We run our own hotels, and at night the desk keeps walking upstairs with toothbrushes and takeaways. I want a delivery robot that takes things to the rooms by itself: staff load it, it rides the lift, the guest collects at the door, and it goes back to its dock. We need 2,000 a year across the group, at a build cost around €2,800. Our own technicians will repair them with ordinary hand tools, and a failed door motor should be out in half an hour without taking the frame apart.

It needs two separate compartments with powered, locked doors, 10 kg in each. Either one has to take a takeaway box 220 mm wide, 200 deep and 180 high. A locked door has to hold against a 200 N pull. A moving door must give way to a hand before 60 N, even if the electronics have failed. Drinks will tip over, so half a litre spilled inside must not reach anything electrical. There's a touch screen on top, and guests will press on it with up to 50 N.

It travels at 1.2 m/s and runs 8 hours on a charge; reckon with 55 W on average. On a dry, level floor it should stop from full speed within 0.7 m, fully loaded. Our buildings have ramps of 1 in 12, sills up to 10 mm and lift gaps up to 30 mm. It shares lifts with guests, so keep it within 550 mm wide, 600 long and 1,150 high, and under 60 kg empty so that two people can carry it. It has to use the docks we already own: two sprung contacts, 74 and 98 mm above the floor, for 25.6 V packs at up to 8 A, with infrared guide beams.

---

**What the building asks of it**

I size everything for 50 kg empty and 70 kg loaded. On a 1 in 12 ramp the loaded robot pulls back with 70 × 9.81 × 0.083 = 57 N. The second hard case is the sill: 10 mm must pass under every wheel in turn without the driven wheels losing the floor. The third is people, who lean on it, pull at locked doors and put hands in moving ones.

**Keeping the tyres on the floor**

Two driven wheels on the middle line let it turn on the spot in a lift, and castors in front and behind keep a tall body upright. Mounted rigidly, this fails at the first sill: 10 mm under the front castors lifts the middle by 10 × 171/302 = 5.7 mm, and the tyres hang in the air. Separately sprung drive wheels would follow the floor, but their springs set the tyre load, so the payload would go mostly to the castors just when more grip is needed.

I choose a bogie. Two milled aluminium arms pivot 85 mm ahead of the axle. They carry the drive wheels behind the pivots, and a 5 mm steel beam across their noses carries the front castors. With the castors trailing, 46/131, or 35%, of any load on the pivots reaches the tyres. A 10 mm sill under the drive wheels turns the bogie by 5.2° against the body, and it has 6° each way. Two springs of 1.3 N/mm, compressed by 26.5 mm, press on the arms' tails with about 35 N each. I estimate 116 N on each tyre empty and 143 N loaded, still to be tested.

The wheels are bought 140 mm hub servo motors, rated at 5 N m. Holding the ramp takes 57 × 0.07/2 = 2.0 N m a wheel, and accelerating at 0.5 m/s² up it takes 3.2 before rolling losses. At 1.2 m/s they turn at 164 rpm, so no reducer is needed, and there is none to repair. If one wheel carries half the loaded robot, 343 N at 32 mm from the arm bends the hollow 16 mm axle to about 31 MPa at its flats. Each motor holds a spring-applied brake of 3.2 N m. Together they give 91 N at the tyres against the ramp's 57, so a robot that stands on the ramp stays there without power.

Braking needs a limit, or the body tips forward on its pivots and the rear castors leave the floor. The worst load is 10 kg in the upper compartment alone. The body then weighs about 50 kg, with its centre, by my estimate, 0.32 m above the pivots and 0.078 m behind them. Less the 9 N m with which the springs lift its tail, 50 × 9.81 × 0.078 − 9 = 29 N m hold it down. At 4 N m a wheel, 114 N on 60 kg, a stop would throw it forward with 50 × 1.9 × 0.32 = 30 N m, and it would nod by several degrees. I set the limit to 3 N m: 86 N, and 50 × 1.43 × 0.32 = 23 N m.

Down the ramp that leaves 86 − 57 = 29 N to slow the loaded robot, and from 1.2 m/s it would run on for 1.7 m. So it goes down ramps, which its map marks, at 0.7 m/s at most, and stops in 70 × 0.7²/(2 × 29) = 0.6 m. That takes 70 × 0.7/29 = 1.7 s, so the stop button's relay waits two seconds before it drops the brakes.

The four bought castors carry 400 N each, so two could bear the whole loaded robot. Their 65 mm wheels sink 3.7 mm into a 30 mm lift gap.

**Doors that need no room**

A hinged door as wide as the 284 mm opening would swing into the guest. A drawer needs slides that carry 10 kg at full reach. I make each door a curved leaf that turns 105° about an upright axis, into the space between compartment and outer shell. The lower one turns right and the upper one left. The lower door's arm sweeps under the lowest shelf, so the right upright starts on that shelf. The upper arm sweeps over the roof, so the left upright ends below it. Both come out at 579 mm, one part used twice. If both doors turned the same way, one side would lose its upright at both ends.

A bought worm gearmotor drives each door through a 17-tooth brass pinion and a moulded acetal rack, 15 to 1. At 100 rpm a door opens in 2.6 s. The door with its arm weighs about 1 kg, and inertia, slope and brushing seals should take under 1 N m of the rated 1.6. A worm can't be pushed back, so the pinion sits in a slip clutch. At the upper door's top edge the radius is only 167 mm, and with 1 N m of drag a setting of 0.6 N m would ask for (9 + 1)/0.167 = 60 N there. I set 0.5 N m, which is 7.5 N m at the door: with the drag, 45 N where the two doors meet and 51 N at that edge. No electronics are involved. The driver's current limit should keep the motor's own push well below that.

For locking, a solenoid bolt stands beside a steel flag on each door's arm and stays out without current. A 200 N pull at the lower door's radius of 197 mm puts about 510 N on the bolt, 77 mm from the axis. It is rated for 1,000. In the other sense the rack's end meets a jacketed steel pin.

**Box, spill and frame**

The compartments are moulded ABS trays with a 22 mm front lip. The upper tray holds about 1.6 l standing. In a hard stop most of that would go over the lip, so I give it a way out: down behind the door, past the floor plate into the collar, over a drip lip into the closed neck, and through a pipe to the floor. Cable ways in the neck have 12 mm upstands.

The frame is laser-cut plate between sawn aluminium profiles. The floor plate, which carries the whole body, is steel; the three shelves are 6 mm aluminium.

**What the price decides**

At 2,000 a year I mould the skins in 3 mm ABS. Thermoformed skins would need their bosses, ribs and hatch seats glued in by hand. Moulding asks for draft, so the body parts at its widest section. Holes that slant to the pull, such as those for the stop and release buttons, are drilled afterwards. To save tools, one skirt mould serves front and rear, and one rack mould serves both doors through eight screw holes. The upper door drive has the same post, hub, gears and motor as the lower one, turned over. Sheet metal is laser-cut and bent, with no press tools.

**Power, senses and cables**

The battery is a bought 25.6 V, 20 Ah pack, low in the middle. Two nickel-plated brass strips at 74 and 98 mm meet the dock, with two infrared receivers above them. A lidar looks out through a 40 mm slot between base and body. A depth camera, ten ultrasonic sensors and a bump strip cover what it misses. The servo driver rides on the bogie with its motors, so only three leads flex there. The trunk rises through the neck and along the rear uprights, clear of both doors.

A release button at the back of the head lifts the brakes, so that staff can push the robot. With a flat battery it would do nothing, so a capped socket beside it takes a portable 24 V supply. The two brakes draw 0.8 A; a supply for 1 A has to be provided at the desk.

**Building and repairing it**

Assembly runs upward: bottom plate with battery bay, wheel units, castors and electronics; deck and neck; floor plate with the lower drive; shelves and liners; head plate with the upper drive; then doors, shells and skirts. The battery comes last, from below.

With the rear shell off, the upper door motor unscrews from above. The lower one sits on its own plate, located by two pins: two screws out, then 22 mm outward, 26 up, and out under the shelf. The mesh needs no setting afterwards.

**Check against the brief**

- Size: met, 472 of 550 mm wide, 520 of 600 long, 1,007 of 1,150 high.
- Mass: estimated at 50 kg against the limit of 60; to be tested on a scale.
- Box: met for 220 wide, 200 deep and 180 high. The tightest places are 246 wide in the upper compartment, about 230 deep at the box's upper corners there, and 198 high between the lower lip and the door's guide rollers above it.
- Payload, speed and ramp: met by calculation for the motors, at 3.2 of 5 N m; downhill it keeps to 0.7 m/s, which the buyer has yet to agree to; grip on the ramp is to be tested.
- Running time: met by a new pack at the given draw, 512 Wh/55 W = 9.3 h. Eight hours take 440 Wh, so a pack must be replaced once it holds less than 86% of its capacity.
- Stopping: braking is limited to 3 N m a wheel, so 86 N stops 70 kg in 70 × 1.2²/(2 × 86) = 0.59 m if the tyres grip. That leaves 0.11 m, or 0.09 s, for the driver to react; to be tested.
- Sills and gaps: the travel suffices, and 24 mm is free under the lowest screw heads. From rest, a 10 mm sill needs good grip, about 0.6 by my estimate; to be tested.
- Door yielding: 8.5/0.167 = 51 N at the top edge by calculation, with 1 N m of drag included; the real drag of the seals and the scatter in the clutch's friction are to be tested.
- Locked door: the bolt has nearly twice the strength it needs, but the moulded door and its screws are to be tested.
- Spill: half a litre stays in the tray when standing; the drain path in a hard stop is to be tested.
- Screen: about 91 MPa in its bracket for 50 N in the middle of the lower edge; its aluminium yields at about 160. A press on a corner relies on the screen's own stiffness as well, and is to be tested.
- Dock: met for contact heights and voltage, and for 8 A, with a 15 A fuse and 2.5 mm² terminals. Two receivers look for the guide beams; docking itself is to be tested.
- Finding rooms and riding the lift: sensors, Wi-Fi and 4G are aboard, but the software and the link to the lifts aren't shown and have to be developed.
- Door motor in half an hour: access is there, and hex keys of 1.5 to 2.5 mm do the work; the time is to be tested.
- Other repairs by hand tools: screws and nuts are no obstacle, but bearings, bushes and pivot pins are pressed in, so door hubs, and wheel arms with their forks, must be stocked as ready units.
- Cost: not costed, so the €2,800 isn't shown; prices for bought parts, moulds and assembly are needed first. The shared moulds, repeated parts and laser-cut sheet serve it.

Some weak spots remain. Down a ramp the loaded stop takes about 0.6 m even from 0.7 m/s, and more when wet, so the sensors must slow it early. The height of the body's centre is an estimate, so a full stop with 10 kg in the upper compartment alone must show that the rear castors stay on the floor. With a flat battery the brakes can be released only with the portable supply. Without it staff must push against about 91 N. Above about 0.7 m that push outweighs the 50 × 9.81 × 0.131 = 64 N m that keep the empty robot upright, and it can tip, even from a lower push once the body has nodded on its bogie. This hazard stays open: before release, the hub motors need brakes with a hand release. Changing the battery is a workshop job from below.

design.py (build123d, millimetres) builds the pieces and their assembly, and ends with product, the parts list, where each made piece names the folder of its shop programs. Its other words: bodies: what moves as one, the first standing still; joins: how the copies of a body hold; joints: a tree, each at 0 in the pose drawn; stops: copies that meet at the end of a range; couples: gears, screws, belts and cables; rolls: how it runs on the floor; springs: their two ends; cables: drawn only; order: each copy with the way it comes from, and how far; show: about six seconds of the product at work; along: threaded on before the wire is fixed; carries: the load of its use; yearly: how many are made in a year; spec: the ratings, loads, sizes and flows of such a product; drives: what moves each axis; tools: tool points with their payload. Part 1 of 4:

FILE: design.py
"""Hotel delivery robot: two powered compartments on a sprung two-wheel base."""

import functools
import math
from bisect import bisect
from itertools import accumulate

from build123d import *


# ---------------------------------------------------------------- skin
WALL, DRAFT, GAP = 3, 1.5, 0.5
SEAM_Y = -50  # joint of front and rear shell
# Sections of the body: height at the seam, half width, front, back, fullness in front and behind
BODY = [(226, 213, -249, 246, 2.0, 2.45, 0), (424, 206, -242, 250, 2.05, 2.4, 0), (530, 202, -238, 251, 2.1, 2.35, 0),
        (627, 197, -233, 246, 2.15, 2.35, 0), (730, 191, -227, 232, 2.2, 2.35, 2), (810, 183, -222, 208, 2.3, 2.4, 8),
        (870, 175, -218, 172, 2.45, 2.45, 16), (915, 167, -212, 116, 2.55, 2.55, 24), (947.3, 160, -202, 49, 2.65, 2.65, 30)]
BODY_Z = BODY[0][0]
OPENING_Z, OPENING_HALF, OPENING_R = (271, 814), (142, 133), (32, 26)  # the door opening: below, above
BEVEL_SIDE, BEVEL_END, LIP_GAP = 15, (19, 14), 5
WINDOW_Z, WINDOW_SIZE = 821.5, (74, 9)
LAMP_X, LAMP_Z, LAMP_SIZE, LAMP_BOARD_W, LAMP_SCREWS = 170, 536, (46, 14), -9, [(3, -12), (3, 12)]
FACE = Plane((0, -76.5, 932), (1, 0, 0), Vector(0, 0, 1).rotate(Axis.X, BODY[-1][6]))
BEZEL_HALF, BEZEL_EDGE, BEZEL_H, LENS_HALF, LENS_T, FACE_N = (162, 146), 1.2, 7, (151, 134), 1.5, 2.6
MIC_V, MIC_D, ANTENNA_X = 112, 3, 138
HATCH_Z, HATCH_SIZE, HATCH_SEAT, HATCH_SCREW = 400, (150, 190), 226, (60, 80)
FAN_Z, FAN_PITCH, FAN_SEAT = 420, 50, 236
STOP_Z, STOP_HOLE, RELEASE_Z, RELEASE_HOLE, BUTTON_FLAT = 915, 22.5, 965, 16.25, 1  # two buttons stand free on flats of the skin. Panel holes 22.3 +0.4 and 16.2 +0.2, IEC 60947-5-1
SUPPLY_X, SUPPLY_HOLE = 21, 8.25  # beside the release button: a socket for a portable 24 V supply, which frees the brakes when the battery is flat
FINGER_Z = (330, 470, 610, 750)  # ribs that line up the seam

# ---------------------------------------------------------------- base
BASE_Y = 35  # the half circles of the base lie this far from the wheel axis
BASE = [(52, 220.5), (172, 215), (177, 205)]  # height, radius
BASE_Z, COVER_Z, SLOT_TOP = BASE[0][0], BASE[-1][0], 217
ARCH = [(0, 236.5), (52, 233), (72, 225), (86, 216), (102, 205)]  # wheel arch: radius, distance from the middle
ARCH_Y = 8  # each half's arch is centred past the seam, which gives it draft
SKIRT = [(28, 211), (31, 213.5), (51.6, 214)]  # height, radius
SKIRT_ARCH = [(28, 11), (33, 6), (41, 2.5), (51.6, 1)]  # under the wheel arches: height, inset
SKIRT_FLANGE_R = 204
BUMPER_Z, BUMPER_R, BUMPER_ANGLE = (37.5, 51.5), 226, 72  # the bump strip: a bead on the skirt, 5.5 proud of all that is hard
BAND_Z, BAND_ANGLE, BAND_T, CLIP_X, CLIP_H = (124, 143), 79, 2.5, (-150, -100, 100, 150), 5
SONAR_Z, SONAR_D, SONAR_HOLE, BAND_HOLE, SONAR_NUT_D = sum(BAND_Z) / 2, 14, 14.25, 14.5, 18
SONAR_ANGLES = [s * (a + d) for s in (1, -1) for a in (15.5, 68) for d in (-2.85, 2.85)]
REAR_SONAR_ANGLES, RECEIVER_ANGLES = (-28, 28), (-12, 12)  # two sonars, and two eyes for the dock's infrared beams
LUG_ANGLES, LUG_R = (-72, -20, 20, 72), 198
STRIP_Z, STRIP_SIZE, STRIP_PITCH, STRIP_SEAT = (74, 98), (80, 10, 13), 60, 246  # charging strips
TERMINAL_SPACER, TERMINAL_T = (7, 4.2, 4), 0.8  # brass, through the shell: no plastic lies in the electrical joint
SWITCH_Z, SWITCH_SEAT = 140, 246
NECK_Y, NECK_HALF, DRIP_LIP = 60, (150, 145), 5
LIDAR_Y, LIDAR_D, LIDAR_FOOT, LIDAR_H, LIDAR_SCREW = -215, 38, (55, 38, 9), 36, (23.5, 13)
LIDAR_LEAD, LIDAR_LEAD_D = (0, LIDAR_Y + 8), 14

# ---------------------------------------------------------------- chassis
PLATE_Z, PLATE_T, PLATE_R = 31, 6, 209
PLATE_TOP = PLATE_Z + PLATE_T
DECK_Z, DECK_T = 161, 6
DECK_TOP = DECK_Z + DECK_T
WHEEL_X, WHEEL_D, WHEEL_W, AXLE_D, AXLE_FLATS = 190, 140, 44, 16, 14
AXLE_Z, WHEEL_WAY = WHEEL_D / 2, (163, -68, 71)  # the bottom plate's notch: inner edge, front, back
# One bogie rocks under the body: two swing arms carry the drive wheels behind their pivots, and a beam across their noses carries the front castors.
# So the tyres take a share of the payload, keep their load in braking and over sills and ramps, and hold the body upright on their track of 380
ARM_X, ARM_W, ARM_TAIL, SWING = 142, 32, 57, 6  # the wheels rise and fall by 9, the front castors by 5 the other way
PIVOT_Y, PIVOT_Z, PIVOT_BOSS_D, PIVOT_PIN = -85, 52, 24, (12, 50)
NOSE_Y, NOSE_H, ARM_CHIN, THROAT_R = (-140, -105), 18, (-108, 43), 11  # the nose rises before the fork, clear of the castor's sweep
BEAM_Y, BEAM_SCREW_Y, BEAM_SCREW, BEAM_THREAD = -93, -122, (8, 10), 13  # the beam's back edge, and its screws on each nose
BUSH_D, BUSH_L, BUSH_FLANGE, BUSH_FIT = 14, 15, (20, 1), 0.05
BUSH_BORE = PIVOT_PIN[0] + 0.06  # +0.01 -0.03 for the m6 pin, sized last: once an arm's two bushes are pressed in, a 12.08 mandrel burnishes them in line
FORK_SIZE, FORK_SLOT, FORK_SCREW, FORK_THREAD = (54, 28, 40), (34.2, 34), (22, 9), 11.5
CAP_HALF, CAP_T, CAP_SCREW, CAP_THREAD = 23, 10, (8, 14.5), 12
ARM_TOP = AXLE_FLATS / 2 - 0.5  # above the axle. The cap stands 0.5 clear, so that its screws, at 5 N m, clamp the axle's flats
SPRING_D, SPRING_WIRE, SPRING_COILS, SPRING_FREE = 26, 2, 9, 115  # 1.3 N/mm, 35 N. Each tyre bears 116 N empty and 143 N loaded
SPRING_Y, SPRING_POCKET = 40, (26.6, 4)
SPRING_Z = AXLE_Z + ARM_TOP - SPRING_POCKET[1]
SPRING_L = DECK_Z - SPRING_Z
DROOP_PAD, BUFFER_SIZE = (20, 3), (12, 16)
CASTOR_X, CASTOR_Y, CASTOR_H, CASTOR_D, CASTOR_TRAIL, CASTOR_PITCH, CASTOR_WAY_D = 88, 151, 88, 65, 20, 42, 114
SHEET_T, BRIDGE_T = 3, 5
BRIDGE_TOP = CASTOR_H + BRIDGE_T
BRIDGE_HALF, BRIDGE_END_HALF, BRIDGE_Y = 144, 124, (90, 184)
BRIDGE_FEET = [(-171, 116), (171, 116), (-22, 211), (22, 211)]
DRIVER_Y, DRIVER_SCREW, DRIVER_FOOT = 133, (68, 28), 4  # on the castor beam
TRAY_X, TRAY_Y, TRAY_SCREW, STANDOFF_L = 62, 131, (52, 33), 12  # power board and computer on the rear bridge
BATTERY_SIZE, BATTERY_PLAY, BAY_T, LID_T = (190, 156, 118), 1, 2, 2
SOCKET_AT, SOCKET_SIZE, SOCKET_PITCH = (-64, 68), (44, 14, 16), 32  # it hangs from the bay's roof, and the battery is pushed up on to it
PAD_SIZE, PAD_R, PAD_T, PAD_SQUEEZE = (150, 120), 6, 5, 1.5  # the foam is squeezed by 30%
BAY_SCREW, LID_SCREW = (20, 90), (58, 87)
DECK_POSTS, DECK_POST_D = [(48, 204), (106, 55)], 16  # each mirrored both ways
NECK_POSTS, NECK_POST_D = [(-83, -30), (83, -30), (-70, 160), (70, 160)], 20
COVER_SCREWS = [(-120, 60), (120, 60), (0, -55), (0, 135)]
WIDE_HOLE = 4  # for M3 in base cover and collar: it leaves room for the shrinkage of these wide mouldings
TRUNK_Y, TRUNK_SIZE = 176, (64, 24)  # the cable way through deck, cover and floor
UPSTAND_H, DRAIN_AT, DRAIN_D, DRAIN_WALL, DRAIN_END = 12, (108, 25), 10, 1, 28  # the neck is a drip tray of 0.7 l, and a pipe empties it under the robot
DRAIN_L = COVER_Z - WALL - DRAIN_END

# ---------------------------------------------------------------- body frame
FLOOR_Z, LOWER_Z, MIDDLE_Z, ROOF_Z, HEAD_Z = 222, 266, 509, 804, 851  # undersides of the five plates
SHELF_T, CORNER_SIZE, CORNER_T, CORNER_SCREW = 6, (17, 20), 3, 13  # the three shelves, and the corner brackets that hold them
FLOOR_TOP, HEAD_TOP = FLOOR_Z + SHEET_T, HEAD_Z + SHEET_T
LOWER_TOP, MIDDLE_TOP, ROOF_TOP = (z + SHELF_T for z in (LOWER_Z, MIDDLE_Z, ROOF_Z))
FLOOR_R, LOWER_R, MIDDLE_R, ROOF_R = 198, 190, 182, 162
FLOOR_FRONT_R = 182  # the floor plate ends short of the doors, so that what runs down them drops into the collar
PROFILE, SIDE_X, REAR_X, REAR_Y = 20, 147, 35, 150
TAB_H, CLINCH_D = 19, {3: 4.2, 4: 5.4}  # holes for self-clinching nuts and standoffs
SHELF_PIN, SHELF_PIN_PROUD = (4, 24), 9  # the middle shelf rests on a spring pin in each upright
SHELF_PIN_Z = MIDDLE_Z - SHELF_PIN[0] / 2
FRONT_FIX = [(170, -144, 235), (130, -154, 864)]  # x, face of the tab, z
REAR_FIX = [(70, 220, 235), (75, 168, 864)]
SHELL_FLOAT = (0, 1.25)  # the lower screws place the shells; the upper ones may lie this far too high or too low
COLLAR_SCREWS = [(-110, -170), (110, -170), (-178, 20), (178, 20), (-120, 170), (120, 170)]
LINER_R, LINER_FOOT, LINER_FOOT_T, LINER_WASHER = 150, (95, 70), 2.5, (9, 4.1, 1.5)
LOWER_LINER, UPPER_LINER = (LOWER_TOP, 4, 234, 130, (-121, -110)), (MIDDLE_TOP, 11, 286, 126, (-102, -86))  # shelf, lift, height, half width, y of the jambs' edge below and above
LINER_GAP, JAMB_T, SPILL_LIP = 2, 2, 22  # the gap is to the door's inner face; the lip makes the floor a tray of 1.6 l, which keeps 0.3 l in a stop at 1.5 m/s2
PILE_W, PILE_ANGLES = 5, (47.5, 53)  # the strips on the lower and the upper jambs, which brush the shut door
LIGHT_Y, LIGHT_PITCH = -92, 200
LIGHT_LEAD, LIGHT_LEAD_D = (85, LIGHT_Y), 10  # clear of the upper carrier's path
CONTROL_Z, CONTROL_SCREW = 380, (50, 35)
HOLDER_SIZE, HOLDER_WALL = (20, 10, 10.4), 1.2  # cable clips

# ---------------------------------------------------------------- doors
DOOR_Y, DOOR_SWING = -35, 105  # the doors' axis and travel
JOINT_Z, JOINT_GAP, DOOR_R, DOOR_LEAN, DOOR_BOW = 512, 2, 188, 0.052, 0.000055
LOWER_DOOR, UPPER_DOOR = (243, JOINT_Z - JOINT_GAP / 2, 50.5), (JOINT_Z + JOINT_GAP / 2, 818, 55)  # from, to, half angle
DOOR_FIX, DOOR_FIX_Z = [(-110, -149), (0, -187), (110, -149)], 248.5  # about the doors' axis
FLANGE_R, FLANGE_ANGLES = 156, (-42, -17, 17, 42)
# Door drive, measured from the floor plate upward or the head plate downward
DRIVE_H = LOWER_Z - FLOOR_TOP
REST_AT, REST_GAP = (82, -180), 2  # two lugs of the floor plate catch the lower carrier when someone leans on its door
PILOT_D, BEARING, BEARING_FIT = 9, (15, 28, 7), (-0.01, 0.02)  # 6902: it slides on to the post (g5), and is pressed into the hub (N7)
HUB_Z, HUB_D, HUB_FLANGE_Z, HUB_FLANGE_D, HUB_SCREW_R = (6, 36), 36, (19, 30), 60, 24
CARRIER_T, CARRIER_ROOT, CARRIER_RIB = 3, (26, -12), (14, 120, 9)  # the ribs along its edges: from, to, straight
FLAG_ANGLE, FLAG_R, FLAG_W, SWITCH_R, SWITCH_LEAD = 180, 80, 22, 72, 5  # each end switch stands 5 degrees beyond the flag's middle
MODULE, RACK_TEETH, PINION_TEETH, BACKLASH, RACK_SPAN, RACK_W = 1, 255, 17, 0.2, (70, 185), 8
PINION_Y = MODULE * (RACK_TEETH + PINION_TEETH) / 2 + 0.2  # 0.2 wide, so that the mesh needs no setting
PINION_Z, PINION_L, PINION_BORE, SHAFT_D, SHAFT_FLAT, SHAFT_L = 10, 10, 9, 6, 2.5, 15
# Slip clutch: five disc springs in series squeeze the pinion between two linings with 175 N, through a plate that is keyed to the hub by two flats.
# The nut sets it to 0.5 N m, so that a hand pushes the unlocked door back with 45 N, and with 51 N at its top edge, 1 N m of drag included; 0.1 of wear takes an eighth off the clutch's share
CLUTCH_Z, CLUTCH_D, CLUTCH_SCREW_Z, CLUTCH_THREAD, LINING_T, DISC_SPRING = (2.5, 36), 14, 5.8, 6, 1, (12.5, 6.2, 0.5, 0.715)  # each spring: outside, bore, thickness, fitted height
CLUTCH_FLATS, PRESSURE_D, PRESSURE_T, PRESSURE_Z, DISC_COUNT = 7, 14.5, 3, PINION_Z + PINION_L + LINING_T, 5
MOTOR_SCREWS, MOTOR_PILOT, MOTOR_FLANGE_T = [(x, y) for x in (-9, 24) for y in (-20, 20)], 22, 3
DRIVE_TURNS = (45, 0)  # motor, rack and stops of the lower drive are turned to the left, clear of the rear uprights
# With the rear shell off, the lower motor comes out on its plate: two screws from above, then 22 outward, 26 up, and out under the shelf. Sizes from its pinion
MOTOR_PLATE, MOTOR_WAY, PINION_WAY = (-32, 48, -27, 70), [(-17, 33, -26, 48), (20, 77, -12, 40)], (-13, 13, 10, 70)  # the plate, the floor plate's window, the shelf's notch
MOTOR_PIN, MOTOR_PINS, MOTOR_PLATE_SCREWS = (6, 10), *([(x, y) for x in (-24, 40)] for y in (MOTOR_PLATE[2], MOTOR_PLATE[3] - 8))
# End stops: a jacketed steel pin stands behind each end of the rack's rim. It keeps the pinion in mesh, and holds the locked door in the sense that the bolt leaves free
DOOR_STOP, DOOR_STOP_STUD, DOOR_STOP_R, DOOR_STOP_GAP = (12, 16), (4, 4), 125, 1
DOOR_STOP_ANGLE = RACK_SPAN[0] - math.degrees(math.asin((DOOR_STOP[0] / 2 + DOOR_STOP_GAP) / DOOR_STOP_R))
BOLT_W, BOLT_BITE, BOLT_PLAY, BOLT_STROKE = 8, 6, 0.5, 7
LOCK_SIZE, LOCK_GAP, LOCK_FLANGE, LOCK_SCREW = (22, 40, 19), 2, (38, 2), (15, 14)
ROLLER_D, ROLLER_GAP, ROLLER_ANGLES = 20, 0.5, (-35, 15, 65, 115)

# ---------------------------------------------------------------- head
DISPLAY_SIZE, DISPLAY_SCREW, BEZEL_SCREW, BRACKET_W, BRACKET_T = (229, 149), (90, 55), (128, 45), -10, 2
BRACKET_EDGE, WAY_Z, WAY_D = 80, 904, 44  # where the bracket bends down, and the cable way in its leg
BRACKET_FEET = [(x, 64) for x in (-80, -30, 30, 80)]
COMPUTER_Y = -58
SPEAKER_AT, SPEAKER_PITCH = (62, 112), 62
CAMERA_TILT, CAMERA_BEND_Y, CAMERA_REACH, CAMERA_PITCH = 35, -181, 30, 45

PITCH = {2.5: 0.45, 3: 0.5, 4: 0.7, 5: 0.8, 6: 1, 8: 1.25}  # ISO 261
SUNK_HEAD = (11.2, 5.5)  # countersink and hole for M5, ISO 10642
SIDES = (1, -1)
UP, DOWN, FRONT, BACK, RIGHT, LEFT = (0, 0, 1), (0, 0, -1), (0, -1, 0), (0, 1, 0), (1, 0, 0), (-1, 0, 0)


# ================================================================ features
def four(x, y, at=(0, 0)):
    """Four places, mirrored both ways about at."""
    return [(at[0] + sx * x, at[1] + sy * y) for sy in SIDES for sx in SIDES]


def polar(r, angle, y=0):
    """A place r from (0, y), at an angle from the front toward the right."""
    return r * math.sin(math.radians(angle)), y - r * math.cos(math.radians(angle))


def facing(at, way):
    """A place whose z axis points that way."""
    return Plane(at, z_dir=way).location


def block(x0, x1, y0, y1, z0, z1, mode=Mode.ADD):
    add(slab(x0, x1, y0, y1, z0, z1), mode=mode)


def slab(x0=-600, x1=600, y0=-600, y1=600, z0=-100, z1=1200):
    return Solid.make_box(abs(x1 - x0), abs(y1 - y0), abs(z1 - z0), Plane((min(x0, x1), min(y0, y1), min(z0, z1))))


def rods(d, z0, z1, places=((0, 0),), mode=Mode.ADD):
    with Locations(*[(x, y, (z0 + z1) / 2) for x, y in places]):
        Cylinder(d / 2, abs(z1 - z0), mode=mode)


def bores(d, z0, z1, places=((0, 0),)):
    rods(d, z0, z1, places, Mode.SUBTRACT)


def tapped(d, at, way, depth):
    """A blind thread, and the core hole that runs on three pitches to the drill's point."""
    core, end = round(d - PITCH[d] + 0.04, 1) / 2, depth + 3 * PITCH[d]
    return ring([(0, 0), (d / 2, 0), (d / 2, depth), (core, depth), (core, end), (0, end + 0.6 * core)]).moved(facing(at, way))


def pin(d, at, way, length, draft=0):
    """A round pin from at, which widens by its draft."""
    plane, wide = Plane(at, z_dir=way), d + 2 * length * math.tan(math.radians(draft))
    return Solid.make_cone(d / 2, wide / 2, length, plane) if draft else Solid.make_cylinder(d / 2, length, plane)


def boss(d, at, way, length, draft=DRAFT):
    """A drafted boss or well that runs from at into a curved wall."""
    plane, slope = Plane(at, z_dir=way), math.tan(math.radians(draft))
    return Solid.make_loft([Wire.make_circle(d / 2 + w * slope, plane.offset(w)) for w in (0, length / 2, length)])


def pad(size, r, plane, length, draft=DRAFT):
    """A rounded rectangular pad from the plane, which widens by its draft."""
    with BuildPart() as p:
        for w in (0, length / 2, length):
            more = w * math.tan(math.radians(draft))
            with BuildSketch(plane.offset(w)):
                RectangleRounded(size[0] + 2 * more, size[1] + 2 * more, r + more)
        loft()
    return p.part.solid()


def across(x, y, z, side):
    """An upright plane that looks to the front (-1) or the back (1)."""
    return Plane((x, y, z), (1, 0, 0), (0, side, 0))


def turned(points, mode=Mode.ADD):
    """Revolves a profile of (radius, z) about Z."""
    add(ring(points), mode=mode)


def ring(points, half_angle=180, y=0):
    """A profile of (radius, z) swept about an upright axis at (0, y), to each side of the front."""
    face = Face(Wire.make_polygon([(0, y - r, z) for r, z in points]))
    axis = Axis((0, y, 0), UP)
    return Solid.revolve(face.rotate(axis, -half_angle), 2 * half_angle, axis)


def circles(d, places):
    with Locations(*places):
        Circle(d / 2, mode=Mode.SUBTRACT)


def window(x0, x1, y0, y1, r=0, mode=Mode.SUBTRACT):
    with Locations(((x0 + x1) / 2, (y0 + y1) / 2)):
        size = abs(x1 - x0), abs(y1 - y0)
        RectangleRounded(*size, r, mode=mode) if r else Rectangle(*size, mode=mode)


def both_sides(points):
    """A closed outline from its right half."""
    return [*points, *[(-x, y) for x, y in points[::-1]]]


def fold(at, way, width, t, lead, *legs):
    """A flange that leaves a sheet's edge at (x, y) toward way: a straight lead, then (angle, straight) for each bend. Inside radius t; up is positive."""
    way = Vector(*way)
    side = way.cross(Vector(UP))
    p, ahead, up = Vector(*at) - side * (width / 2), way, Vector(UP)
    under, over = [], []
    start = p
    for angle, straight in ((0, lead), *legs):
        if angle:
            centre = p + up * (2 * t if angle > 0 else -t)
            arm = lambda v, share: centre + (v - centre).rotate(Axis((0, 0, 0), side), angle * share)
            for edges, q in ((under, p), (over, p + up * t)):
                edges.append(Edge.make_three_point_arc(q, arm(q, 0.5), arm(q, 1)))
            p, ahead, up = arm(p, 1), *(v.rotate(Axis((0, 0, 0), side), angle) for v in (ahead, up))
        for edges, q in ((under, p), (over, p + up * t)):
            edges.append(Edge.make_line(q, q + ahead * straight))
        p += ahead * straight
    ends = [Edge.make_line(p, p + up * t), Edge.make_line(start, start + Vector(0, 0, t))]
    add(Solid.extrude(Face(Wire([*under, ends[0], *over[::-1], ends[1]])), side * width))


def tab(x, y, face_y, width, height, t=SHEET_T):
    """A lug that leaves the edge at y and stands up with its outer face at face_y."""
    fold((x, y), (0, math.copysign(1, face_y - y)), width, t, abs(face_y - y) - 2 * t, (90, height - 2 * t))


def cross_holes(d, places, y):
    """Holes along Y at (x, z) through a lug whose face lies at y."""
    add([pin(d, (x, y - 4, z), BACK, 8) for x, z in places], mode=Mode.SUBTRACT)


# ================================================================ the body's skin
def half_oval(a, b, n, slope=0.0):
    """Half a full oval from (a, 0) over (0, b) to (-a, 0). n: 2 is an ellipse, more is squarer. Its ends lean in by slope."""
    lean = slope * abs(b)
    turns = [k * math.pi / 400 for k in range(401)]
    rise = [math.sin(t) ** (2 / n) if 0 < k < 400 else 0 for k, t in enumerate(turns)]
    fine = [Vector((a - lean * r) * math.copysign(abs(math.cos(t)) ** (2 / n), math.cos(t)), b * r) for t, r in zip(turns, rise)]
    run = [0, *accumulate((q - p).length for p, q in zip(fine, fine[1:]))]
    spots = [(bisect(run, s := run[-1] * k / 12) - 1, s) for k in range(1, 12)]
    points = [fine[0], *(fine[i] + (fine[i + 1] - fine[i]) * ((s - run[i]) / (run[i + 1] - run[i])) for i, s in spots), fine[-1]]
    ways = [Vector(-lean, way * b).normalized() * (run[-1] / 12) for way in SIDES]
    return Edge.make_spline(points, ways, parameters=list(range(13)), scale=False)


def oval(half, z, inset=0.0):
    a, b = (v - inset for v in half)
    return Wire([half_oval(a, s * b, FACE_N) for s in SIDES]).moved(Pos(0, 0, z))


def tips(row):
    """A section's side, front and back, each as (outward, upward)."""
    z, a, y0, y1, _, _, tilt = row
    return [Vector(a, z), *(Vector(y, z + (y - SEAM_Y) * math.tan(math.radians(tilt))) for y in (y0, y1))]


@functools.cache
def body_rows(count=30):
    """The sections at even steps, on curves that pass through the given ones and never overshoot them."""
    steps = [sum((q - p).length for p, q in zip(tips(a), tips(b))) / 3 for a, b in zip(BODY, BODY[1:])]
    rates = [[(v - u) / h for u, v in zip(a, b)] for a, b, h in zip(BODY, BODY[1:], steps)]
    slopes = [rates[0], *([2 * p * q / (p + q) if p * q > 0 else 0 for p, q in zip(a, b)] for a, b in zip(rates, rates[1:])), rates[-1]]
    slopes[0] = [*slopes[0][:6], 0]
    rows = []
    for i in range(count):
        s, k = i * sum(steps) / (count - 1), 0
        while k < len(steps) - 1 and s > steps[k]:
            s, k = s - steps[k], k + 1
        t, h = s / steps[k], steps[k]
        rows.append([(1 + 2 * t) * (1 - t) ** 2 * a + t * (1 - t) ** 2 * h * p + t * t * (3 - 2 * t) * b + t * t * (t - 1) * h * q
                     for a, b, p, q in zip(BODY[k], BODY[k + 1], slopes[k], slopes[k + 1])])
    return rows


def body_section(row, wall=0.0, before=None, after=None):
    """One section, drawn in by a wall. Both halves have draft from the seam."""
    z, a, y0, y1, n0, n1, tilt = row
    turn = math.radians(tilt)
    runs = [(q - p).normalized() for p, q in zip(tips(before), tips(after))] if before else [Vector(0, 1)] * 3
    side, front, back = wall / runs[0].Y, *(wall / (m.Y * math.cos(turn) - m.X * math.sin(turn)) for m in runs[1:])
    draft, twist = math.tan(math.radians(DRAFT)), -runs[0].X / runs[0].Y * math.sin(turn)
    halves = [half_oval(a - side, (y0 - SEAM_Y) / math.cos(turn) + front, n0, draft - twist),
              half_oval(a - side, (y1 - SEAM_Y) / math.cos(turn) - back, n1, draft + twist)]
    return Wire(halves).moved(Pos(0, SEAM_Y, z) * Rot(tilt, 0, 0))


@functools.cache
def body(wall=0.0, past=0.0):
    """The body as one solid, or the room a wall inside it, which runs past both open ends."""
    rows = [list(r) for r in body_rows()]
    for end, inner in ((0, 1), (-1, -2)):
        share = past / abs(rows[end][0] - rows[inner][0])
        rows[end] = [v + (v - u) * share for v, u in zip(rows[end], rows[inner])]
    return Solid.make_loft([body_section(r, wall, rows[max(k - 1, 0)], rows[min(k + 1, len(rows) - 1)]) for k, r in enumerate(rows)])


def on_skin(start, way):
    """Where a line from inside meets the skin, and the normal there."""
    hits = body().find_intersection_points(Axis(start, way))
    return max(hits, key=lambda hit: hit[0].dot(Vector(way)))


def beside_seam(side, gap=GAP / 2):
    return slab(y0=SEAM_Y + side * gap, y1=side * 600)


def door_radius(z):
    return DOOR_R - DOOR_LEAN * (z - JOINT_Z) - DOOR_BOW * (z - JOINT_Z) ** 2


def opening(more_side=0, more_ends=(0, 0)):
    """The door opening seen from the front, as eight runs of (x, z)."""
    corners = []
    for s, k, start in ((1, 0, -90), (1, 1, 0), (-1, 1, 90), (-1, 0, 180)):
        r, up = OPENING_R[k] + more_side * 0.6, 1 if k else -1
        x, z = s * (OPENING_HALF[k] + more_side - r), OPENING_Z[k] + up * (more_ends[k] - r)
        corners.append([(x + r * math.cos(math.radians(start + a)), z + r * math.sin(math.radians(start + a))) for a in range(0, 91, 15)])
    runs = []
    for corner, following in zip(corners, corners[1:] + corners[:1]):
        (x0, z0), (x1, z1) = corner[-1], following[0]
        runs += [corner, [(x0 + (x1 - x0) * k / 8, z0 + (z1 - z0) * k / 8) for k in range(9)]]
    return runs


@functools.cache
def bevel_edges():
    """The recess's lip, just clear of the doors, and its rim on the skin."""
    lip = [[Vector(x, DOOR_Y - math.sqrt((door_radius(z) + LIP_GAP) ** 2 - x * x), z) for x, z in run] for run in opening()]
    rim = [[on_skin((x, SEAM_Y, z), FRONT)[0] for x, z in run] for run in opening(BEVEL_SIDE, BEVEL_END)]
    return lip, rim


@functools.cache
def recess(depth=0.0, inner=0.0, outer=1.4):
    """All in front of the bevel, set back by depth, from inner to outer (0 is the lip, 1 the rim), and the way through the opening."""
    def wire(share, y=None, narrow=1.0):
        runs = [[p + (q - p) * share + Vector(0, depth, 0) for p, q in zip(*pair)] for pair in zip(*bevel_edges())]
        runs = [[Vector(p.X * narrow, p.Y if y is None else y, JOINT_Z + (p.Z - JOINT_Z) * narrow) for p in run] for run in runs]
        return Wire([Edge.make_spline(run, parameters=list(range(len(run)))) for run in runs])
    return Solid.make_loft([wire(outer, -290), wire(outer), wire(inner), wire(inner, -95, 0.98 if inner else 1)], ruled=True)


@functools.cache
def lamp_plane(side):
    """The skin's tangent plane at a lamp: x runs toward the seam."""
    at, normal = on_skin((side * LAMP_X, SEAM_Y, LAMP_Z), FRONT)
    return Plane(at, Vector(-side * normal.Y, side * normal.X, 0), normal)


def lamp_plug(more, w0, w1):
    """The lens's plug in a lamp's plane, from depth w0 to w1."""
    return pad([v + 2 * more for v in LAMP_SIZE], 3 + more, Plane.XY.offset(w0), w1 - w0, -1)


def lamp_windows():
    return [lamp_plug(0.15, -6, 1.5).moved(lamp_plane(s).location) for s in SIDES]


def camera_slot(more=0.0):
    with BuildPart() as p:
        with BuildSketch(across(0, -190, WINDOW_Z, -1)):
            SlotOverall(WINDOW_SIZE[0] + 2 * more, WINDOW_SIZE[1] + 2 * more)
        extrude(amount=40)
    return p.part.solid()


def front_fixings():
    return [(s * x, y, z) for x, y, z in FRONT_FIX for s in SIDES]


def make_front_shell():
    with BuildPart() as room:
        add(body(WALL, 1) & beside_seam(-1, -2))
        add(recess(WALL + 0.2, -0.3, 1.8), mode=Mode.SUBTRACT)
        add([boss(8.5, at, FRONT, 60, 1) for at in front_fixings()], mode=Mode.SUBTRACT)  # screw bosses
    with BuildPart() as p:
        add(body() & beside_seam(-1))
        add(recess(), mode=Mode.SUBTRACT)
        add(room.part, mode=Mode.SUBTRACT)
        add([pin(3.4, (x, y, z), FRONT, y - on_skin((x, y, z), FRONT)[0].Y - 6, -0.3) for x, y, z in front_fixings()], mode=Mode.SUBTRACT)
        add(camera_slot(0.1), mode=Mode.SUBTRACT)
        add(lamp_windows(), mode=Mode.SUBTRACT)
    return p.part


def rear_fixings():
    return [(s * x, y, z) for x, y, z in REAR_FIX for s in SIDES]


def floats():
    """How far each of a shell's four screws may float."""
    return [play for play in SHELL_FLOAT for _ in SIDES]


def rear_pockets():
    """What is sunk into the rear shell from outside: screw wells and the hatch's seat."""
    return [*[boss(8.6 + 2 * play, (x, y + WALL, z), BACK, 45, DRAFT) for (x, y, z), play in zip(rear_fixings(), floats())],
            pad(HATCH_SIZE, 14, across(0, HATCH_SEAT, HATCH_Z, 1), 40)]


@functools.cache
def button_seat(z):
    """On the flat under a button at the back of the head, looking out."""
    at, out = on_skin((0, 0, z), BACK)
    return Plane(at - out * BUTTON_FLAT, RIGHT, out).location


def button_flats(depth=0.0):
    return [slab(-35, 35, -27, 27, -depth, 5).moved(button_seat(z)) for z in (STOP_Z, RELEASE_Z)]


def seam_finger(side, z):
    """A rib inside the rear shell that runs on under the front shell's edge."""
    x = abs(on_skin((0, SEAM_Y - 1, z), (side, 0, 0))[0].X) - WALL
    ends = [(SEAM_Y - 6, x - 4, x - 1.4, 0.7), (SEAM_Y + GAP / 2, x - 5, x - 0.4, 0.8)], [(SEAM_Y + GAP / 2, x - 5, x + 8, 0.8), (SEAM_Y + 95, x - 6.5, x + 8, 1.6)]
    return [Solid.make_loft([Wire.make_polygon([(side * u, y, z + v) for u, v in ((a, -h), (b, -h), (b, h), (a, h))]) for y, a, b, h in end], ruled=True) for end in ends]


def rear_moulding():
    fingers = [seam_finger(s, z) for s in SIDES for z in FINGER_Z]
    hatch_screws = four(*HATCH_SCREW, (0, HATCH_Z))
    with BuildPart() as room:
        add(body(WALL, 1) & beside_seam(1, -2))
        add([boss(13 + 2 * play, at, BACK, 45, DRAFT) for at, play in zip(rear_fixings(), floats())], mode=Mode.SUBTRACT)
        add(pad([v + 2 * WALL for v in HATCH_SIZE], 14 + WALL, across(0, HATCH_SEAT - WALL, HATCH_Z, 1), 45), mode=Mode.SUBTRACT)
        add([pin(8, (x, HATCH_SEAT - 8, z), BACK, 6, 1) for x, z in hatch_screws], mode=Mode.SUBTRACT)
        add(button_flats(WALL), mode=Mode.SUBTRACT)
        add([root for _, root in fingers], mode=Mode.SUBTRACT)
    with BuildPart() as p:
        add(body() & beside_seam(1))
        add(rear_pockets() + button_flats(), mode=Mode.SUBTRACT)
        add(room.part, mode=Mode.SUBTRACT)
        add([tip for tip, _ in fingers])
        for (x, y, z), play in zip(rear_fixings(), floats()):
            with BuildSketch(across(x, y - 1, z, 1)):
                SlotCenterToCenter(2 * play, 4.5, rotation=90) if play else Circle(4.5 / 2)
            extrude(amount=5, mode=Mode.SUBTRACT)
        add([pin(4, (x, HATCH_SEAT - 9, z), BACK, 10) for x, z in hatch_screws], mode=Mode.SUBTRACT)  # for heat-set inserts M3
        add(pad((124, 164), 36, across(0, HATCH_SEAT - 5, HATCH_Z, 1), 7), mode=Mode.SUBTRACT)
        add([pad((44, 3), 1.4, across(s * 68, 140, z, 1), 70, 0.5) for s in SIDES for z in (884, 891, 898, 905)], mode=Mode.SUBTRACT)  # speaker slots
    return p.part


def make_rear_shell():
    return drilled(rear_moulding(), [pin(d, (x, 0, -WALL - 2), UP, WALL + 4).moved(button_seat(z)) for x, z, d in ((0, STOP_Z, STOP_HOLE), (0, RELEASE_Z, RELEASE_HOLE), (SUPPLY_X, RELEASE_Z, SUPPLY_HOLE))])


def hatch_wells():
    return [boss(7.6, (x, HATCH_SEAT + WALL, z), BACK, 30, DRAFT) for x, z in four(*HATCH_SCREW, (0, HATCH_Z))]


def make_hatch():
    screws, fan_screws = four(*HATCH_SCREW, (0, HATCH_Z)), four(FAN_PITCH / 2, FAN_PITCH / 2, (0, FAN_Z))
    with BuildPart() as room:
        add(body(WALL, 1) & slab(-90, 90, HATCH_SEAT - 5, 300, HATCH_Z - 110, HATCH_Z + 110))
        add([boss(12, (x, HATCH_SEAT, z), BACK, 30, DRAFT) for x, z in screws], mode=Mode.SUBTRACT)
        add([boss(7, (x, FAN_SEAT, z), BACK, 20, 1) for x, z in fan_screws], mode=Mode.SUBTRACT)
    with BuildPart() as p:
        add(body() & pad([v - GAP for v in HATCH_SIZE], 14, across(0, HATCH_SEAT - 2, HATCH_Z, 1), 40, -0.6))
        add(room.part, mode=Mode.SUBTRACT)
        add(hatch_wells(), mode=Mode.SUBTRACT)
        add([pin(3.4, (x, HATCH_SEAT - 1, z), BACK, 5) for x, z in screws], mode=Mode.SUBTRACT)
        add([pin(2.8, (x, FAN_SEAT - 1, z), BACK, 11.5, -0.3) for x, z in fan_screws], mode=Mode.SUBTRACT)
        add([pad((38, 3.5), 1.6, across(0, FAN_SEAT, FAN_Z + 7 * k, 1), 25, 0.6) for k in range(-3, 4)], mode=Mode.SUBTRACT)  # vents
    return p.part


def make_camera_window():
    with BuildPart() as p:
        add(camera_slot() & recess(WALL, -0.3, 1.8))
        add(recess(0.3, -0.3, 1.8), mode=Mode.SUBTRACT)
    return p.part


def lamp_crown(w):
    """The body's curve along a lamp, w outside the skin."""
    r = 205
    return pin(2 * (r + w), (0, -30, -r), BACK, 60)


def lamp_hollow():
    return lamp_plug(-1.6, -7, 0) & lamp_crown(-1.4)


def make_lamp_lens():
    under = -WALL - 0.15
    with BuildPart() as p:
        add(lamp_plug(0, -6, 1.5) & lamp_crown(0.4))
        add(pad((30, 32), 3, Plane((LAMP_SCREWS[0][0], 0, -7)), 6, -1) & lamp_crown(under))  # bonding flange
        add(lamp_crown(under - 1.6), mode=Mode.SUBTRACT)
        add(lamp_hollow(), mode=Mode.SUBTRACT)
        add([pin(4.8, (x, y, LAMP_BOARD_W), UP, 4.8, 1) for x, y in LAMP_SCREWS])
        bores(1.7, LAMP_BOARD_W - 1, 0, LAMP_SCREWS)
    return p.part


def make_bezel():
    screws = four(*BEZEL_SCREW)
    floor = BEZEL_H - LENS_T
    with BuildPart() as p:
        add(Solid.make_loft([oval(BEZEL_HALF, 0), oval(BEZEL_HALF, BEZEL_EDGE, 0.05)]))
        add(Solid.make_loft([oval(BEZEL_HALF, BEZEL_EDGE, 0.05), oval((159.5, 143.5), 3.8), oval((156, 139.5), 6), oval(LENS_HALF, BEZEL_H, -1.2)]))
        add(Solid.make_loft([oval(BEZEL_HALF, -4, 8.2), oval(BEZEL_HALF, 1, 8)]))  # lip inside the shells
        add(Solid.make_loft([oval(BEZEL_HALF, -5, 10), oval(BEZEL_HALF, floor - 2.5, 10.4)]), mode=Mode.SUBTRACT)
        add(Solid.make_loft([oval(BEZEL_HALF, -1, 4.6), oval(BEZEL_HALF, 2.2, 5.4)]) - Solid.make_loft([oval(BEZEL_HALF, -2, 8), oval(BEZEL_HALF, 3, 7.7)]), mode=Mode.SUBTRACT)  # cored rim
        add(Solid.make_loft([oval(LENS_HALF, floor, -0.2), oval(LENS_HALF, BEZEL_H + 1, -0.3)]), mode=Mode.SUBTRACT)
        add(pad([v + 1 for v in DISPLAY_SIZE], 2, Plane.XY, 6), mode=Mode.SUBTRACT)
        add([pin(7, (x, y, BRACKET_W), UP, floor - 2 - BRACKET_W, 1) for x, y in screws])
        add([pin(2.8, (x, y, BRACKET_W - 1), UP, 13.5, -0.3) for x, y in screws], mode=Mode.SUBTRACT)
        bores(MIC_D, 0, BEZEL_H, [(0, MIC_V)])
    return p.part


def make_face_lens():
    with BuildPart() as p:
        with BuildSketch():
            add(Face(oval(LENS_HALF, 0)))
            circles(MIC_D, [(0, MIC_V)])  # microphone port
        extrude(amount=LENS_T, dir=UP)
    return p.part


def collar_section(z, inset):
    return body_section([z, *BODY[0][1:]], inset)


def neck_oval(z, inset):
    return Wire.make_ellipse(NECK_HALF[0] - inset, NECK_HALF[1] - inset, Plane((0, NECK_Y, z)))


def make_collar():
    top = BODY_Z - GAP
    with BuildPart() as p:
        add(Solid.make_loft([collar_section(SLOT_TOP, 4.5), collar_section(SLOT_TOP + 3, 1.6), collar_section(top, 0)]))
        add(Solid.make_loft([collar_section(SLOT_TOP + WALL, 4.6), collar_section(top + 1, 2.6)]), mode=Mode.SUBTRACT)
        add(Solid.make_loft([neck_oval(SLOT_TOP - DRIP_LIP, 6.2), neck_oval(SLOT_TOP + 1, 6)]))  # a drip lip that hangs inside the neck
        add(Solid.make_loft([neck_oval(SLOT_TOP - DRIP_LIP - 1, 7.9), neck_oval(top, 8.3)]), mode=Mode.SUBTRACT)
        add([pin(10, (x, y, FLOOR_Z), DOWN, 2.5, 3) for x, y in COLLAR_SCREWS])
        bores(WIDE_HOLE, SLOT_TOP - 1, top, COLLAR_SCREWS)
        bores(12, SLOT_TOP + 1.8, top, [(-SIDE_X, DOOR_Y)])  # a blind recess for the head of an upright's screw
    return p.part


# ================================================================ doors and liners
def door_body(z0, z1, half_angle, inset=0.0):
    """All that a door's face encloses, down to its axis."""
    edge = Edge.make_spline([(0, inset - door_radius(z), z) for z in (z0, (z0 + z1) / 2, z1)])
    face = Face(Wire([edge, *Wire.make_polygon([edge @ 1, (0, 0, z1), (0, 0, z0), edge @ 0], close=False).edges()]))
    return Solid.revolve(face.rotate(Axis.Z, -half_angle), 2 * half_angle, Axis.Z)


def door_leaf(z0, z1, half_angle):
    add(door_body(z0, z1, half_angle))
    add(door_body(z0 - 1, z1 + 1, half_angle + 1, WALL), mode=Mode.SUBTRACT)


def door_wells():
    return [boss(6.6, (x, y - WALL, DOOR_FIX_Z), FRONT, 25, 1) for x, y in DOOR_FIX]


def make_lower_door():
    inside = door_body(*LOWER_DOOR, WALL / 2)
    with BuildPart() as p:
        door_leaf(*LOWER_DOOR)
        add([boss(10, (x, y, DOOR_FIX_Z), FRONT, 25, 1) & inside for x, y in DOOR_FIX])  # behind the sill
        add(door_wells(), mode=Mode.SUBTRACT)
        add([pin(3.4, (x, y + 1, DOOR_FIX_Z), FRONT, 5) for x, y in DOOR_FIX], mode=Mode.SUBTRACT)
    return p.part


def make_upper_door():
    top, half_angle = UPPER_DOOR[1:]
    edge = door_radius(top) - 1
    with BuildPart() as p:
        door_leaf(*UPPER_DOOR)
        add(ring([(FLANGE_R - 6, top - 3.9), (edge, top - 4.4), (edge, top), (FLANGE_R - 6, top)], half_angle - 5))
        bores(4, top - 6, top + 1, [polar(FLANGE_R, a) for a in FLANGE_ANGLES])
    return p.part


def liner_body(half_width, z0, z1, inset):
    """The liner's U, open far to the front. It widens upward by one degree."""
    with BuildPart() as p:
        for z in (z0, z1):
            more = z * math.tan(math.radians(1)) - inset
            half, r = half_width + more, LINER_R + more
            with BuildSketch(Plane.XY.offset(z)) as plan:
                with BuildLine():
                    y = math.sqrt(r * r - half * half)
                    Polyline((-half, y), (-half, -220), (half, -220), (half, y))
                    ThreePointArc((half, y), (0, r), (-half, y))
                make_face()
                fillet(plan.vertices().group_by(Axis.Y)[-1], 40 + more)
        loft(ruled=True)
    return p.part.solid()


def liner_front(sizes, z):
    """The radius of a liner's front at height z over its shelf: a cone that leans as its door does."""
    shelf_top, lift, height, _, _ = sizes
    below, above = (door_radius(shelf_top + h) - WALL - LINER_GAP for h in (lift, height))
    return below + (above - below) * (z - lift) / (height - lift)


def liner_reach(sizes, inset=0.0):
    """All inside that cone."""
    z0, z1 = -20, sizes[2] + 20
    return ring([(0, z0), (liner_front(sizes, z0) - inset, z0), (liner_front(sizes, z1) - inset, z1), (0, z1)])


def liner_jambs(sizes):
    """The cone's skin, back to the jambs' edge: a flange that turns outward from each side wall, along the door's path."""
    _, lift, height, _, (below, above) = sizes
    with BuildPart() as p:
        with BuildSketch(Plane.YZ):
            Polygon((-220, lift), (below, lift), (above, height), (-220, height), align=None)
        extrude(amount=220, both=True)
        add(liner_reach(sizes, JAMB_T), mode=Mode.SUBTRACT)
    return p.part


def liner_wells(lift):
    return [pin(LINER_WASHER[0] + 1, (x, y, LINER_FOOT_T), UP, lift + 2, 2) for x, y in four(*LINER_FOOT)]


def liner(sizes):
    _, lift, height, half_width, _ = sizes
    floor = lift + WALL
    crest = floor + SPILL_LIP
    r = liner_front(sizes, crest) - 2
    spill_lip = ring([(r - 0.4, floor - 1), (r + 9, floor - 1), (r + 9, crest), (r, crest)])
    with BuildPart() as p:
        add([liner_body(half_width, lift, height, 0), liner_jambs(sizes)])
        fillet(p.edges().filter_by(lambda e: e.geom_type != GeomType.LINE and e.length > height - lift and (e @ 0.5).Y < 0 and abs((e @ 0.5).X) < half_width + 4), 1)  # the jambs' roots
        add(liner_body(half_width, floor, height + 1, WALL) - spill_lip, mode=Mode.SUBTRACT)
        add(liner_reach(sizes), mode=Mode.INTERSECT)
        add([pin(LINER_WASHER[0] + 5.5, (x, y, 0), UP, lift + 1, 2) for x, y in four(*LINER_FOOT)])
        for y in (-110, -35, 35, 110):  # ribs that stand on the shelf
            add(pad((170, 1.5), 0.7, Plane((0, y, 0)), lift + 0.5, 1))
        add(liner_wells(lift), mode=Mode.SUBTRACT)
        bores(4.5, -1, 4, four(*LINER_FOOT))
    return p.part


def make_lower_liner():
    return liner(LOWER_LINER)


def make_upper_liner():
    return liner(UPPER_LINER)


# ================================================================ the base's skin
def base_radius(z):
    (z0, r0), (z1, r1) = BASE[:2]
    return r0 + (r1 - r0) * (z - z0) / (z1 - z0)


def base_plan(z, r, end):
    """The front half of the base's outline, back to y = end. Its straight sides have draft."""
    x, y = polar(r, 90 - DRAFT, -BASE_Y)
    wide = x + (end - y) * math.tan(math.radians(DRAFT))
    return Wire([Edge.make_three_point_arc((-x, y, z), (0, -BASE_Y - r, z), (x, y, z)),
                 *Wire.make_polygon([(x, y, z), (wide, end, z), (-wide, end, z), (-x, y, z)], close=False).edges()])


def arch_profile(inset):
    """The bulge over a wheel, flat in plan, from its axis to the front."""
    curve = Edge.make_spline([(x - inset, -r, 0) for r, x in ARCH], [(-0.06, -1, 0), (-0.5, -1, 0)])
    return curve, Face(Wire([curve, *Wire.make_polygon([curve @ 1, (185, (curve @ 1).Y, 0), (185, 0, 0), curve @ 0], close=False).edges()]))


def base_body(inset=0.0, past=0.0, end=-GAP / 2):
    """The front half of the base as one solid, or the room a wall inside it."""
    (z0, _), (z1, r1), (z2, r2) = BASE
    rows = [(z0 - past, base_radius(z0 - past) - inset), (z1 - inset * 0.6, r1 - inset), (z2 - inset * 1.1, r2)]
    arch = Solid.revolve(arch_profile(inset * 1.05)[1].rotate(Axis.X, -150), 200, Axis.X).moved(Pos(0, ARCH_Y, z0))
    arch &= slab(y1=end, z0=z0 - past)
    with BuildPart() as p:
        add(Solid.make_loft([base_plan(z, r, end) for z, r in rows], ruled=True))
        add([arch, arch.mirror(Plane.YZ)])
    return p.part


def band_ring(z0, z1, depth, half_angle, proud=0.0):
    return ring([(base_radius(z0) - depth, z0), (base_radius(z0) + proud, z0), (base_radius(z1) + proud, z1), (base_radius(z1) - depth, z1)], half_angle, -BASE_Y)


def band_groove():
    return band_ring(BAND_Z[0] - 0.2, BAND_Z[1] + 0.2, BAND_T, BAND_ANGLE + 0.1, 2)


def sonar_place(angle):
    """On the base's wall, looking out."""
    return facing((*polar(base_radius(SONAR_Z), angle, -BASE_Y), SONAR_Z), (*polar(1, angle), base_radius(0) - base_radius(1)))


def sonar_holes(angles, d=SONAR_HOLE):
    return [pin(d, (0, 0, -9), UP, 12).moved(sonar_place(a)) for a in angles]


def lug_places():
    return [polar(LUG_R, a, -BASE_Y) for a in LUG_ANGLES]

def base_shell(inside):
    """A half of the base's wall, with its four lugs. inside: what stands on its inner face."""
    ledge = BASE_Z + 3
    with BuildPart() as room:
        add(base_body(WALL, 1, 2))
        add(Solid.extrude(Face(base_plan(COVER_Z - 8, BASE[-1][1] + 0.3, 2)), (0, 0, 10)))
        add(inside, mode=Mode.SUBTRACT)
        for x, y in lug_places():
            outward = math.copysign(45, x) if abs(x) > 100 else math.copysign(7, x)
            ends = [(y + 7, ledge + 2.4, 0), (y - 75, ledge + 3.6, 1.2)]
            add(Solid.make_loft([Wire.make_polygon([(x + u, v, z) for u, z in ((-math.copysign(7 + more, x), ledge), (outward + math.copysign(more, x), ledge),
                (outward + math.copysign(more, x), top), (-math.copysign(7 + more, x), top))]) for v, top, more in ends], ruled=True), mode=Mode.SUBTRACT)
    add(base_body())
    add(room.part, mode=Mode.SUBTRACT)
    add([pin(8.5, (x, y, PLATE_TOP), UP, ledge - PLATE_TOP + 1, 1) for x, y in lug_places()])
    add([pin(3.4, (x, y, PLATE_TOP - 1), UP, ledge - PLATE_TOP + 1, -0.3) for x, y in lug_places()], mode=Mode.SUBTRACT)


def clip_root(x, depth):
    """The y at which a band clip at x lies that deep under the base's face."""
    return -BASE_Y - math.sqrt((base_radius(BAND_Z[1] - CLIP_H / 2) - depth) ** 2 - x * x)


def drilled(blank, holes):
    with BuildPart() as p:
        add(blank)
        add(holes, mode=Mode.SUBTRACT)
    return p.part


def front_base_moulding():
    backing = band_ring(BAND_Z[0] - 3, BAND_Z[1] + 3, BAND_T + WALL, BAND_ANGLE + 1, 2)
    with BuildPart() as p:
        base_shell([backing])
        add(band_groove(), mode=Mode.SUBTRACT)
        add([pad((4, CLIP_H + 0.1), 0.2, across(x - math.copysign(0.9, x), clip_root(x, 10), BAND_Z[1] - CLIP_H / 2, -1), 13, 0.5) for x in CLIP_X], mode=Mode.SUBTRACT)
    return p.part


def make_front_base_shell():
    return drilled(front_base_moulding(), sonar_holes(SONAR_ANGLES))


def rear_base_pockets(more=0.0):
    """Flat seats for the charging strips and the power switch. The rear half is drawn facing the front."""
    middle, size = sum(STRIP_Z) / 2, (STRIP_SIZE[0] + 6 + 2 * more, STRIP_Z[1] - STRIP_Z[0] + STRIP_SIZE[1] + 8 + 2 * more)
    return [pad(size, 4 + more, across(0, -STRIP_SEAT + more, middle, -1), 20), pin(28 + 2 * more, (0, -SWITCH_SEAT + more, SWITCH_Z), FRONT, 20, DRAFT)]


def rear_base_moulding():
    with BuildPart() as p:
        base_shell(rear_base_pockets(WALL))
        add(rear_base_pockets(), mode=Mode.SUBTRACT)
        add([pin(4.5, (s * STRIP_PITCH / 2, -STRIP_SEAT + 5, z), FRONT, 7) for s in SIDES for z in STRIP_Z], mode=Mode.SUBTRACT)
        add([pin(TERMINAL_SPACER[0] + 0.4, (0, -STRIP_SEAT + 5, z), FRONT, 7) for z in STRIP_Z], mode=Mode.SUBTRACT)
        add(pin(20.3, (0, -SWITCH_SEAT + 5, SWITCH_Z), FRONT, 7), mode=Mode.SUBTRACT)
    return p.part


def make_rear_base_shell():
    return drilled(rear_base_moulding(), sonar_holes(REAR_SONAR_ANGLES + RECEIVER_ANGLES))


def band_moulding():
    with BuildPart() as p:
        add(band_ring(*BAND_Z, BAND_T - 0.05, BAND_ANGLE))
        for x in CLIP_X:  # hooks
            s, catch = math.copysign(1, x), clip_root(abs(x) + 1.9, BAND_T + WALL) + 0.15
            with BuildSketch(Plane.XY.offset(BAND_Z[1])):
                points = [(-0.7, clip_root(abs(x) - 0.7, 1)), (0.9, clip_root(abs(x) + 0.9, 1)), (0.9, catch), (1.8, catch), (1.8, catch + 0.6), (0.3, catch + 3.5), (-0.7, catch + 3.5)]
                Polygon(*[(x + s * u, y) for u, y in points][::int(s)], align=None)
            extrude(amount=CLIP_H, dir=DOWN, taper=0.8)
    return p.part


def make_sensor_band():
    return drilled(band_moulding(), sonar_holes(SONAR_ANGLES, BAND_HOLE))


def skirt_radius(z):
    (z0, r0), (z1, r1) = SKIRT[1:]
    return r0 + (r1 - r0) * (z - z0) / (z1 - z0)


def skirt_body(wall=0.0, past=0.0, end=-GAP / 2):
    """The front half of the skirt as one solid, or the room a wall inside it."""
    (z0, foot), *middle, (z1, top) = SKIRT_ARCH
    rows = [(z, skirt_radius(z) - wall) for z in (z0 + wall, z1 + past)] if wall else SKIRT
    arch_rows = [(z0 + wall, foot + 0.1 * wall), *[(z + wall / 3, inset + 1.1 * wall) for z, inset in middle], (z1 + past, top + 1.1 * wall)]
    arch = Solid.make_loft([arch_profile(inset)[1].outer_wire().moved(Pos(0, ARCH_Y, z)) for z, inset in arch_rows], ruled=True) & slab(y1=end)
    with BuildPart() as p:
        add(Solid.make_loft([base_plan(z, r, end) for z, r in rows], ruled=True))
        add([arch, arch.mirror(Plane.YZ)])
    return p.part


def make_skirt():
    with BuildPart() as p:
        add(skirt_body())
        add(skirt_body(WALL, 1, 2), mode=Mode.SUBTRACT)
        with BuildSketch(Plane.XY.offset(SKIRT[0][0] - 1)):  # the flange under the bottom plate
            SlotCenterToCenter(2 * BASE_Y, 2 * SKIRT_FLANGE_R, rotation=90)
            circles(20, lug_places())
            window(-216, 216, -WHEEL_WAY[2], WHEEL_WAY[2], 6, Mode.ADD)
            with Locations(*lug_places()):
                Circle(2.4)
        extrude(amount=WALL + 1, mode=Mode.SUBTRACT)
    return p.part


def cover_plan(z, inset):
    r = BASE[-1][1] - GAP - inset
    with BuildSketch(Plane.XY.offset(z)) as plan:
        SlotCenterToCenter(2 * BASE_Y, 2 * r, rotation=90)
    return plan.sketch.face().outer_wire()


def cover_screws():
    return COVER_SCREWS + four(*LIDAR_SCREW, (0, LIDAR_Y))


def make_base_cover():
    top, rim = SLOT_TOP - GAP, COVER_Z + UPSTAND_H
    trunk = Plane((0, TRUNK_Y, rim), RIGHT, DOWN)
    with BuildPart() as p:
        add(Solid.make_loft([cover_plan(DECK_TOP, -0.2), cover_plan(COVER_Z, 0)], ruled=True))
        add(Solid.make_loft([cover_plan(DECK_TOP - 1, 2), cover_plan(COVER_Z - WALL, 2.3)], ruled=True), mode=Mode.SUBTRACT)
        add(Solid.make_loft([neck_oval(COVER_Z - 1, 0), neck_oval(top, 1.5)], ruled=True))  # the neck
        add(Solid.make_loft([neck_oval(COVER_Z, WALL + 0.5), neck_oval(top + 1, WALL)], ruled=True), mode=Mode.SUBTRACT)
        add([pin(7.5, (x, y, DECK_TOP), UP, 8, 1) for x, y in cover_screws()])
        for d, depth, places in ((NECK_POST_D + 2, UPSTAND_H + WALL + 1, NECK_POSTS), (7, UPSTAND_H, COVER_SCREWS)):  # an upstand round each hole inside the neck
            add([pin(d + 3.6, (x, y, rim), DOWN, UPSTAND_H + 1, 1) for x, y in places])
            add([pin(d, (x, y, rim), DOWN, depth, -1) for x, y in places], mode=Mode.SUBTRACT)
        add(pad([v + 3.6 for v in TRUNK_SIZE], 12.8, trunk, UPSTAND_H + 1, 1))
        add(pad(TRUNK_SIZE, 11, trunk, UPSTAND_H + WALL + 1, -1), mode=Mode.SUBTRACT)
        bores(WIDE_HOLE, DECK_TOP - 1, COVER_Z + 1, cover_screws())
        bores(LIDAR_LEAD_D, DECK_TOP, COVER_Z + 1, [LIDAR_LEAD])
        add(pin(DRAIN_D + 4, (*DRAIN_AT, DECK_TOP), UP, 8, 1))  # the drain pipe's socket
        add(pin(DRAIN_D + 0.1, (*DRAIN_AT, COVER_Z - WALL), DOWN, 8, 0.6), mode=Mode.SUBTRACT)
        add(pin(DRAIN_D - 2 * DRAIN_WALL, (*DRAIN_AT, COVER_Z - WALL), UP, 4, 5), mode=Mode.SUBTRACT)
    return p.part


def make_drain_pipe():
    return tube(DRAIN_D, DRAIN_D - 2 * DRAIN_WALL, DRAIN_L)


# ================================================================ chassis
def at_arms(y):
    return [(s * ARM_X, y) for s in SIDES]


def fork_screws():
    return [place for at in at_arms(PIVOT_Y) for place in four(*FORK_SCREW, at)]


def deck_posts():
    return [place for at in DECK_POSTS for place in four(*at)]


def countersink():
    """From z = 0 upward."""
    head, hole = (d / 2 for d in SUNK_HEAD)
    return ring([(0, 0), (head, 0), (hole, head - hole), (0, head - hole)])


def front_and_rear(places):
    """Places on the front half, then the same turned to the rear."""
    return [*places, *[(-x, -y) for x, y in places]]


def make_bottom_plate():
    with BuildPart() as p:
        with BuildSketch():
            SlotCenterToCenter(2 * BASE_Y, 2 * PLATE_R, rotation=90)
            for s in SIDES:
                window(s * WHEEL_WAY[0], s * 230, *WHEEL_WAY[1:], 6)
            circles(CASTOR_WAY_D, four(CASTOR_X, CASTOR_Y))
            RectangleRounded(*[v + 2 * BATTERY_PLAY for v in BATTERY_SIZE[:2]], 4, mode=Mode.SUBTRACT)
            circles(SUNK_HEAD[1], fork_screws())
            circles(6.6, deck_posts())
            circles(4.8, front_and_rear(lug_places()))
            circles(DRAIN_D + 1.5, [DRAIN_AT])
            circles(5, BRIDGE_FEET + four(*BAY_SCREW) + four(*LID_SCREW))  # M5
        extrude(amount=PLATE_T)
        with Locations(*fork_screws()):  # the sunk heads line the forks up
            add(countersink(), mode=Mode.SUBTRACT)
    return p.part


def castor_screws(end):
    """Those of the rear (1) or the front (-1) castors."""
    return [at for s in SIDES for at in four(CASTOR_PITCH / 2, CASTOR_PITCH / 2, (s * CASTOR_X, end * CASTOR_Y))]


def tray_screws(side):
    return four(*TRAY_SCREW, (side * TRAY_X, TRAY_Y))
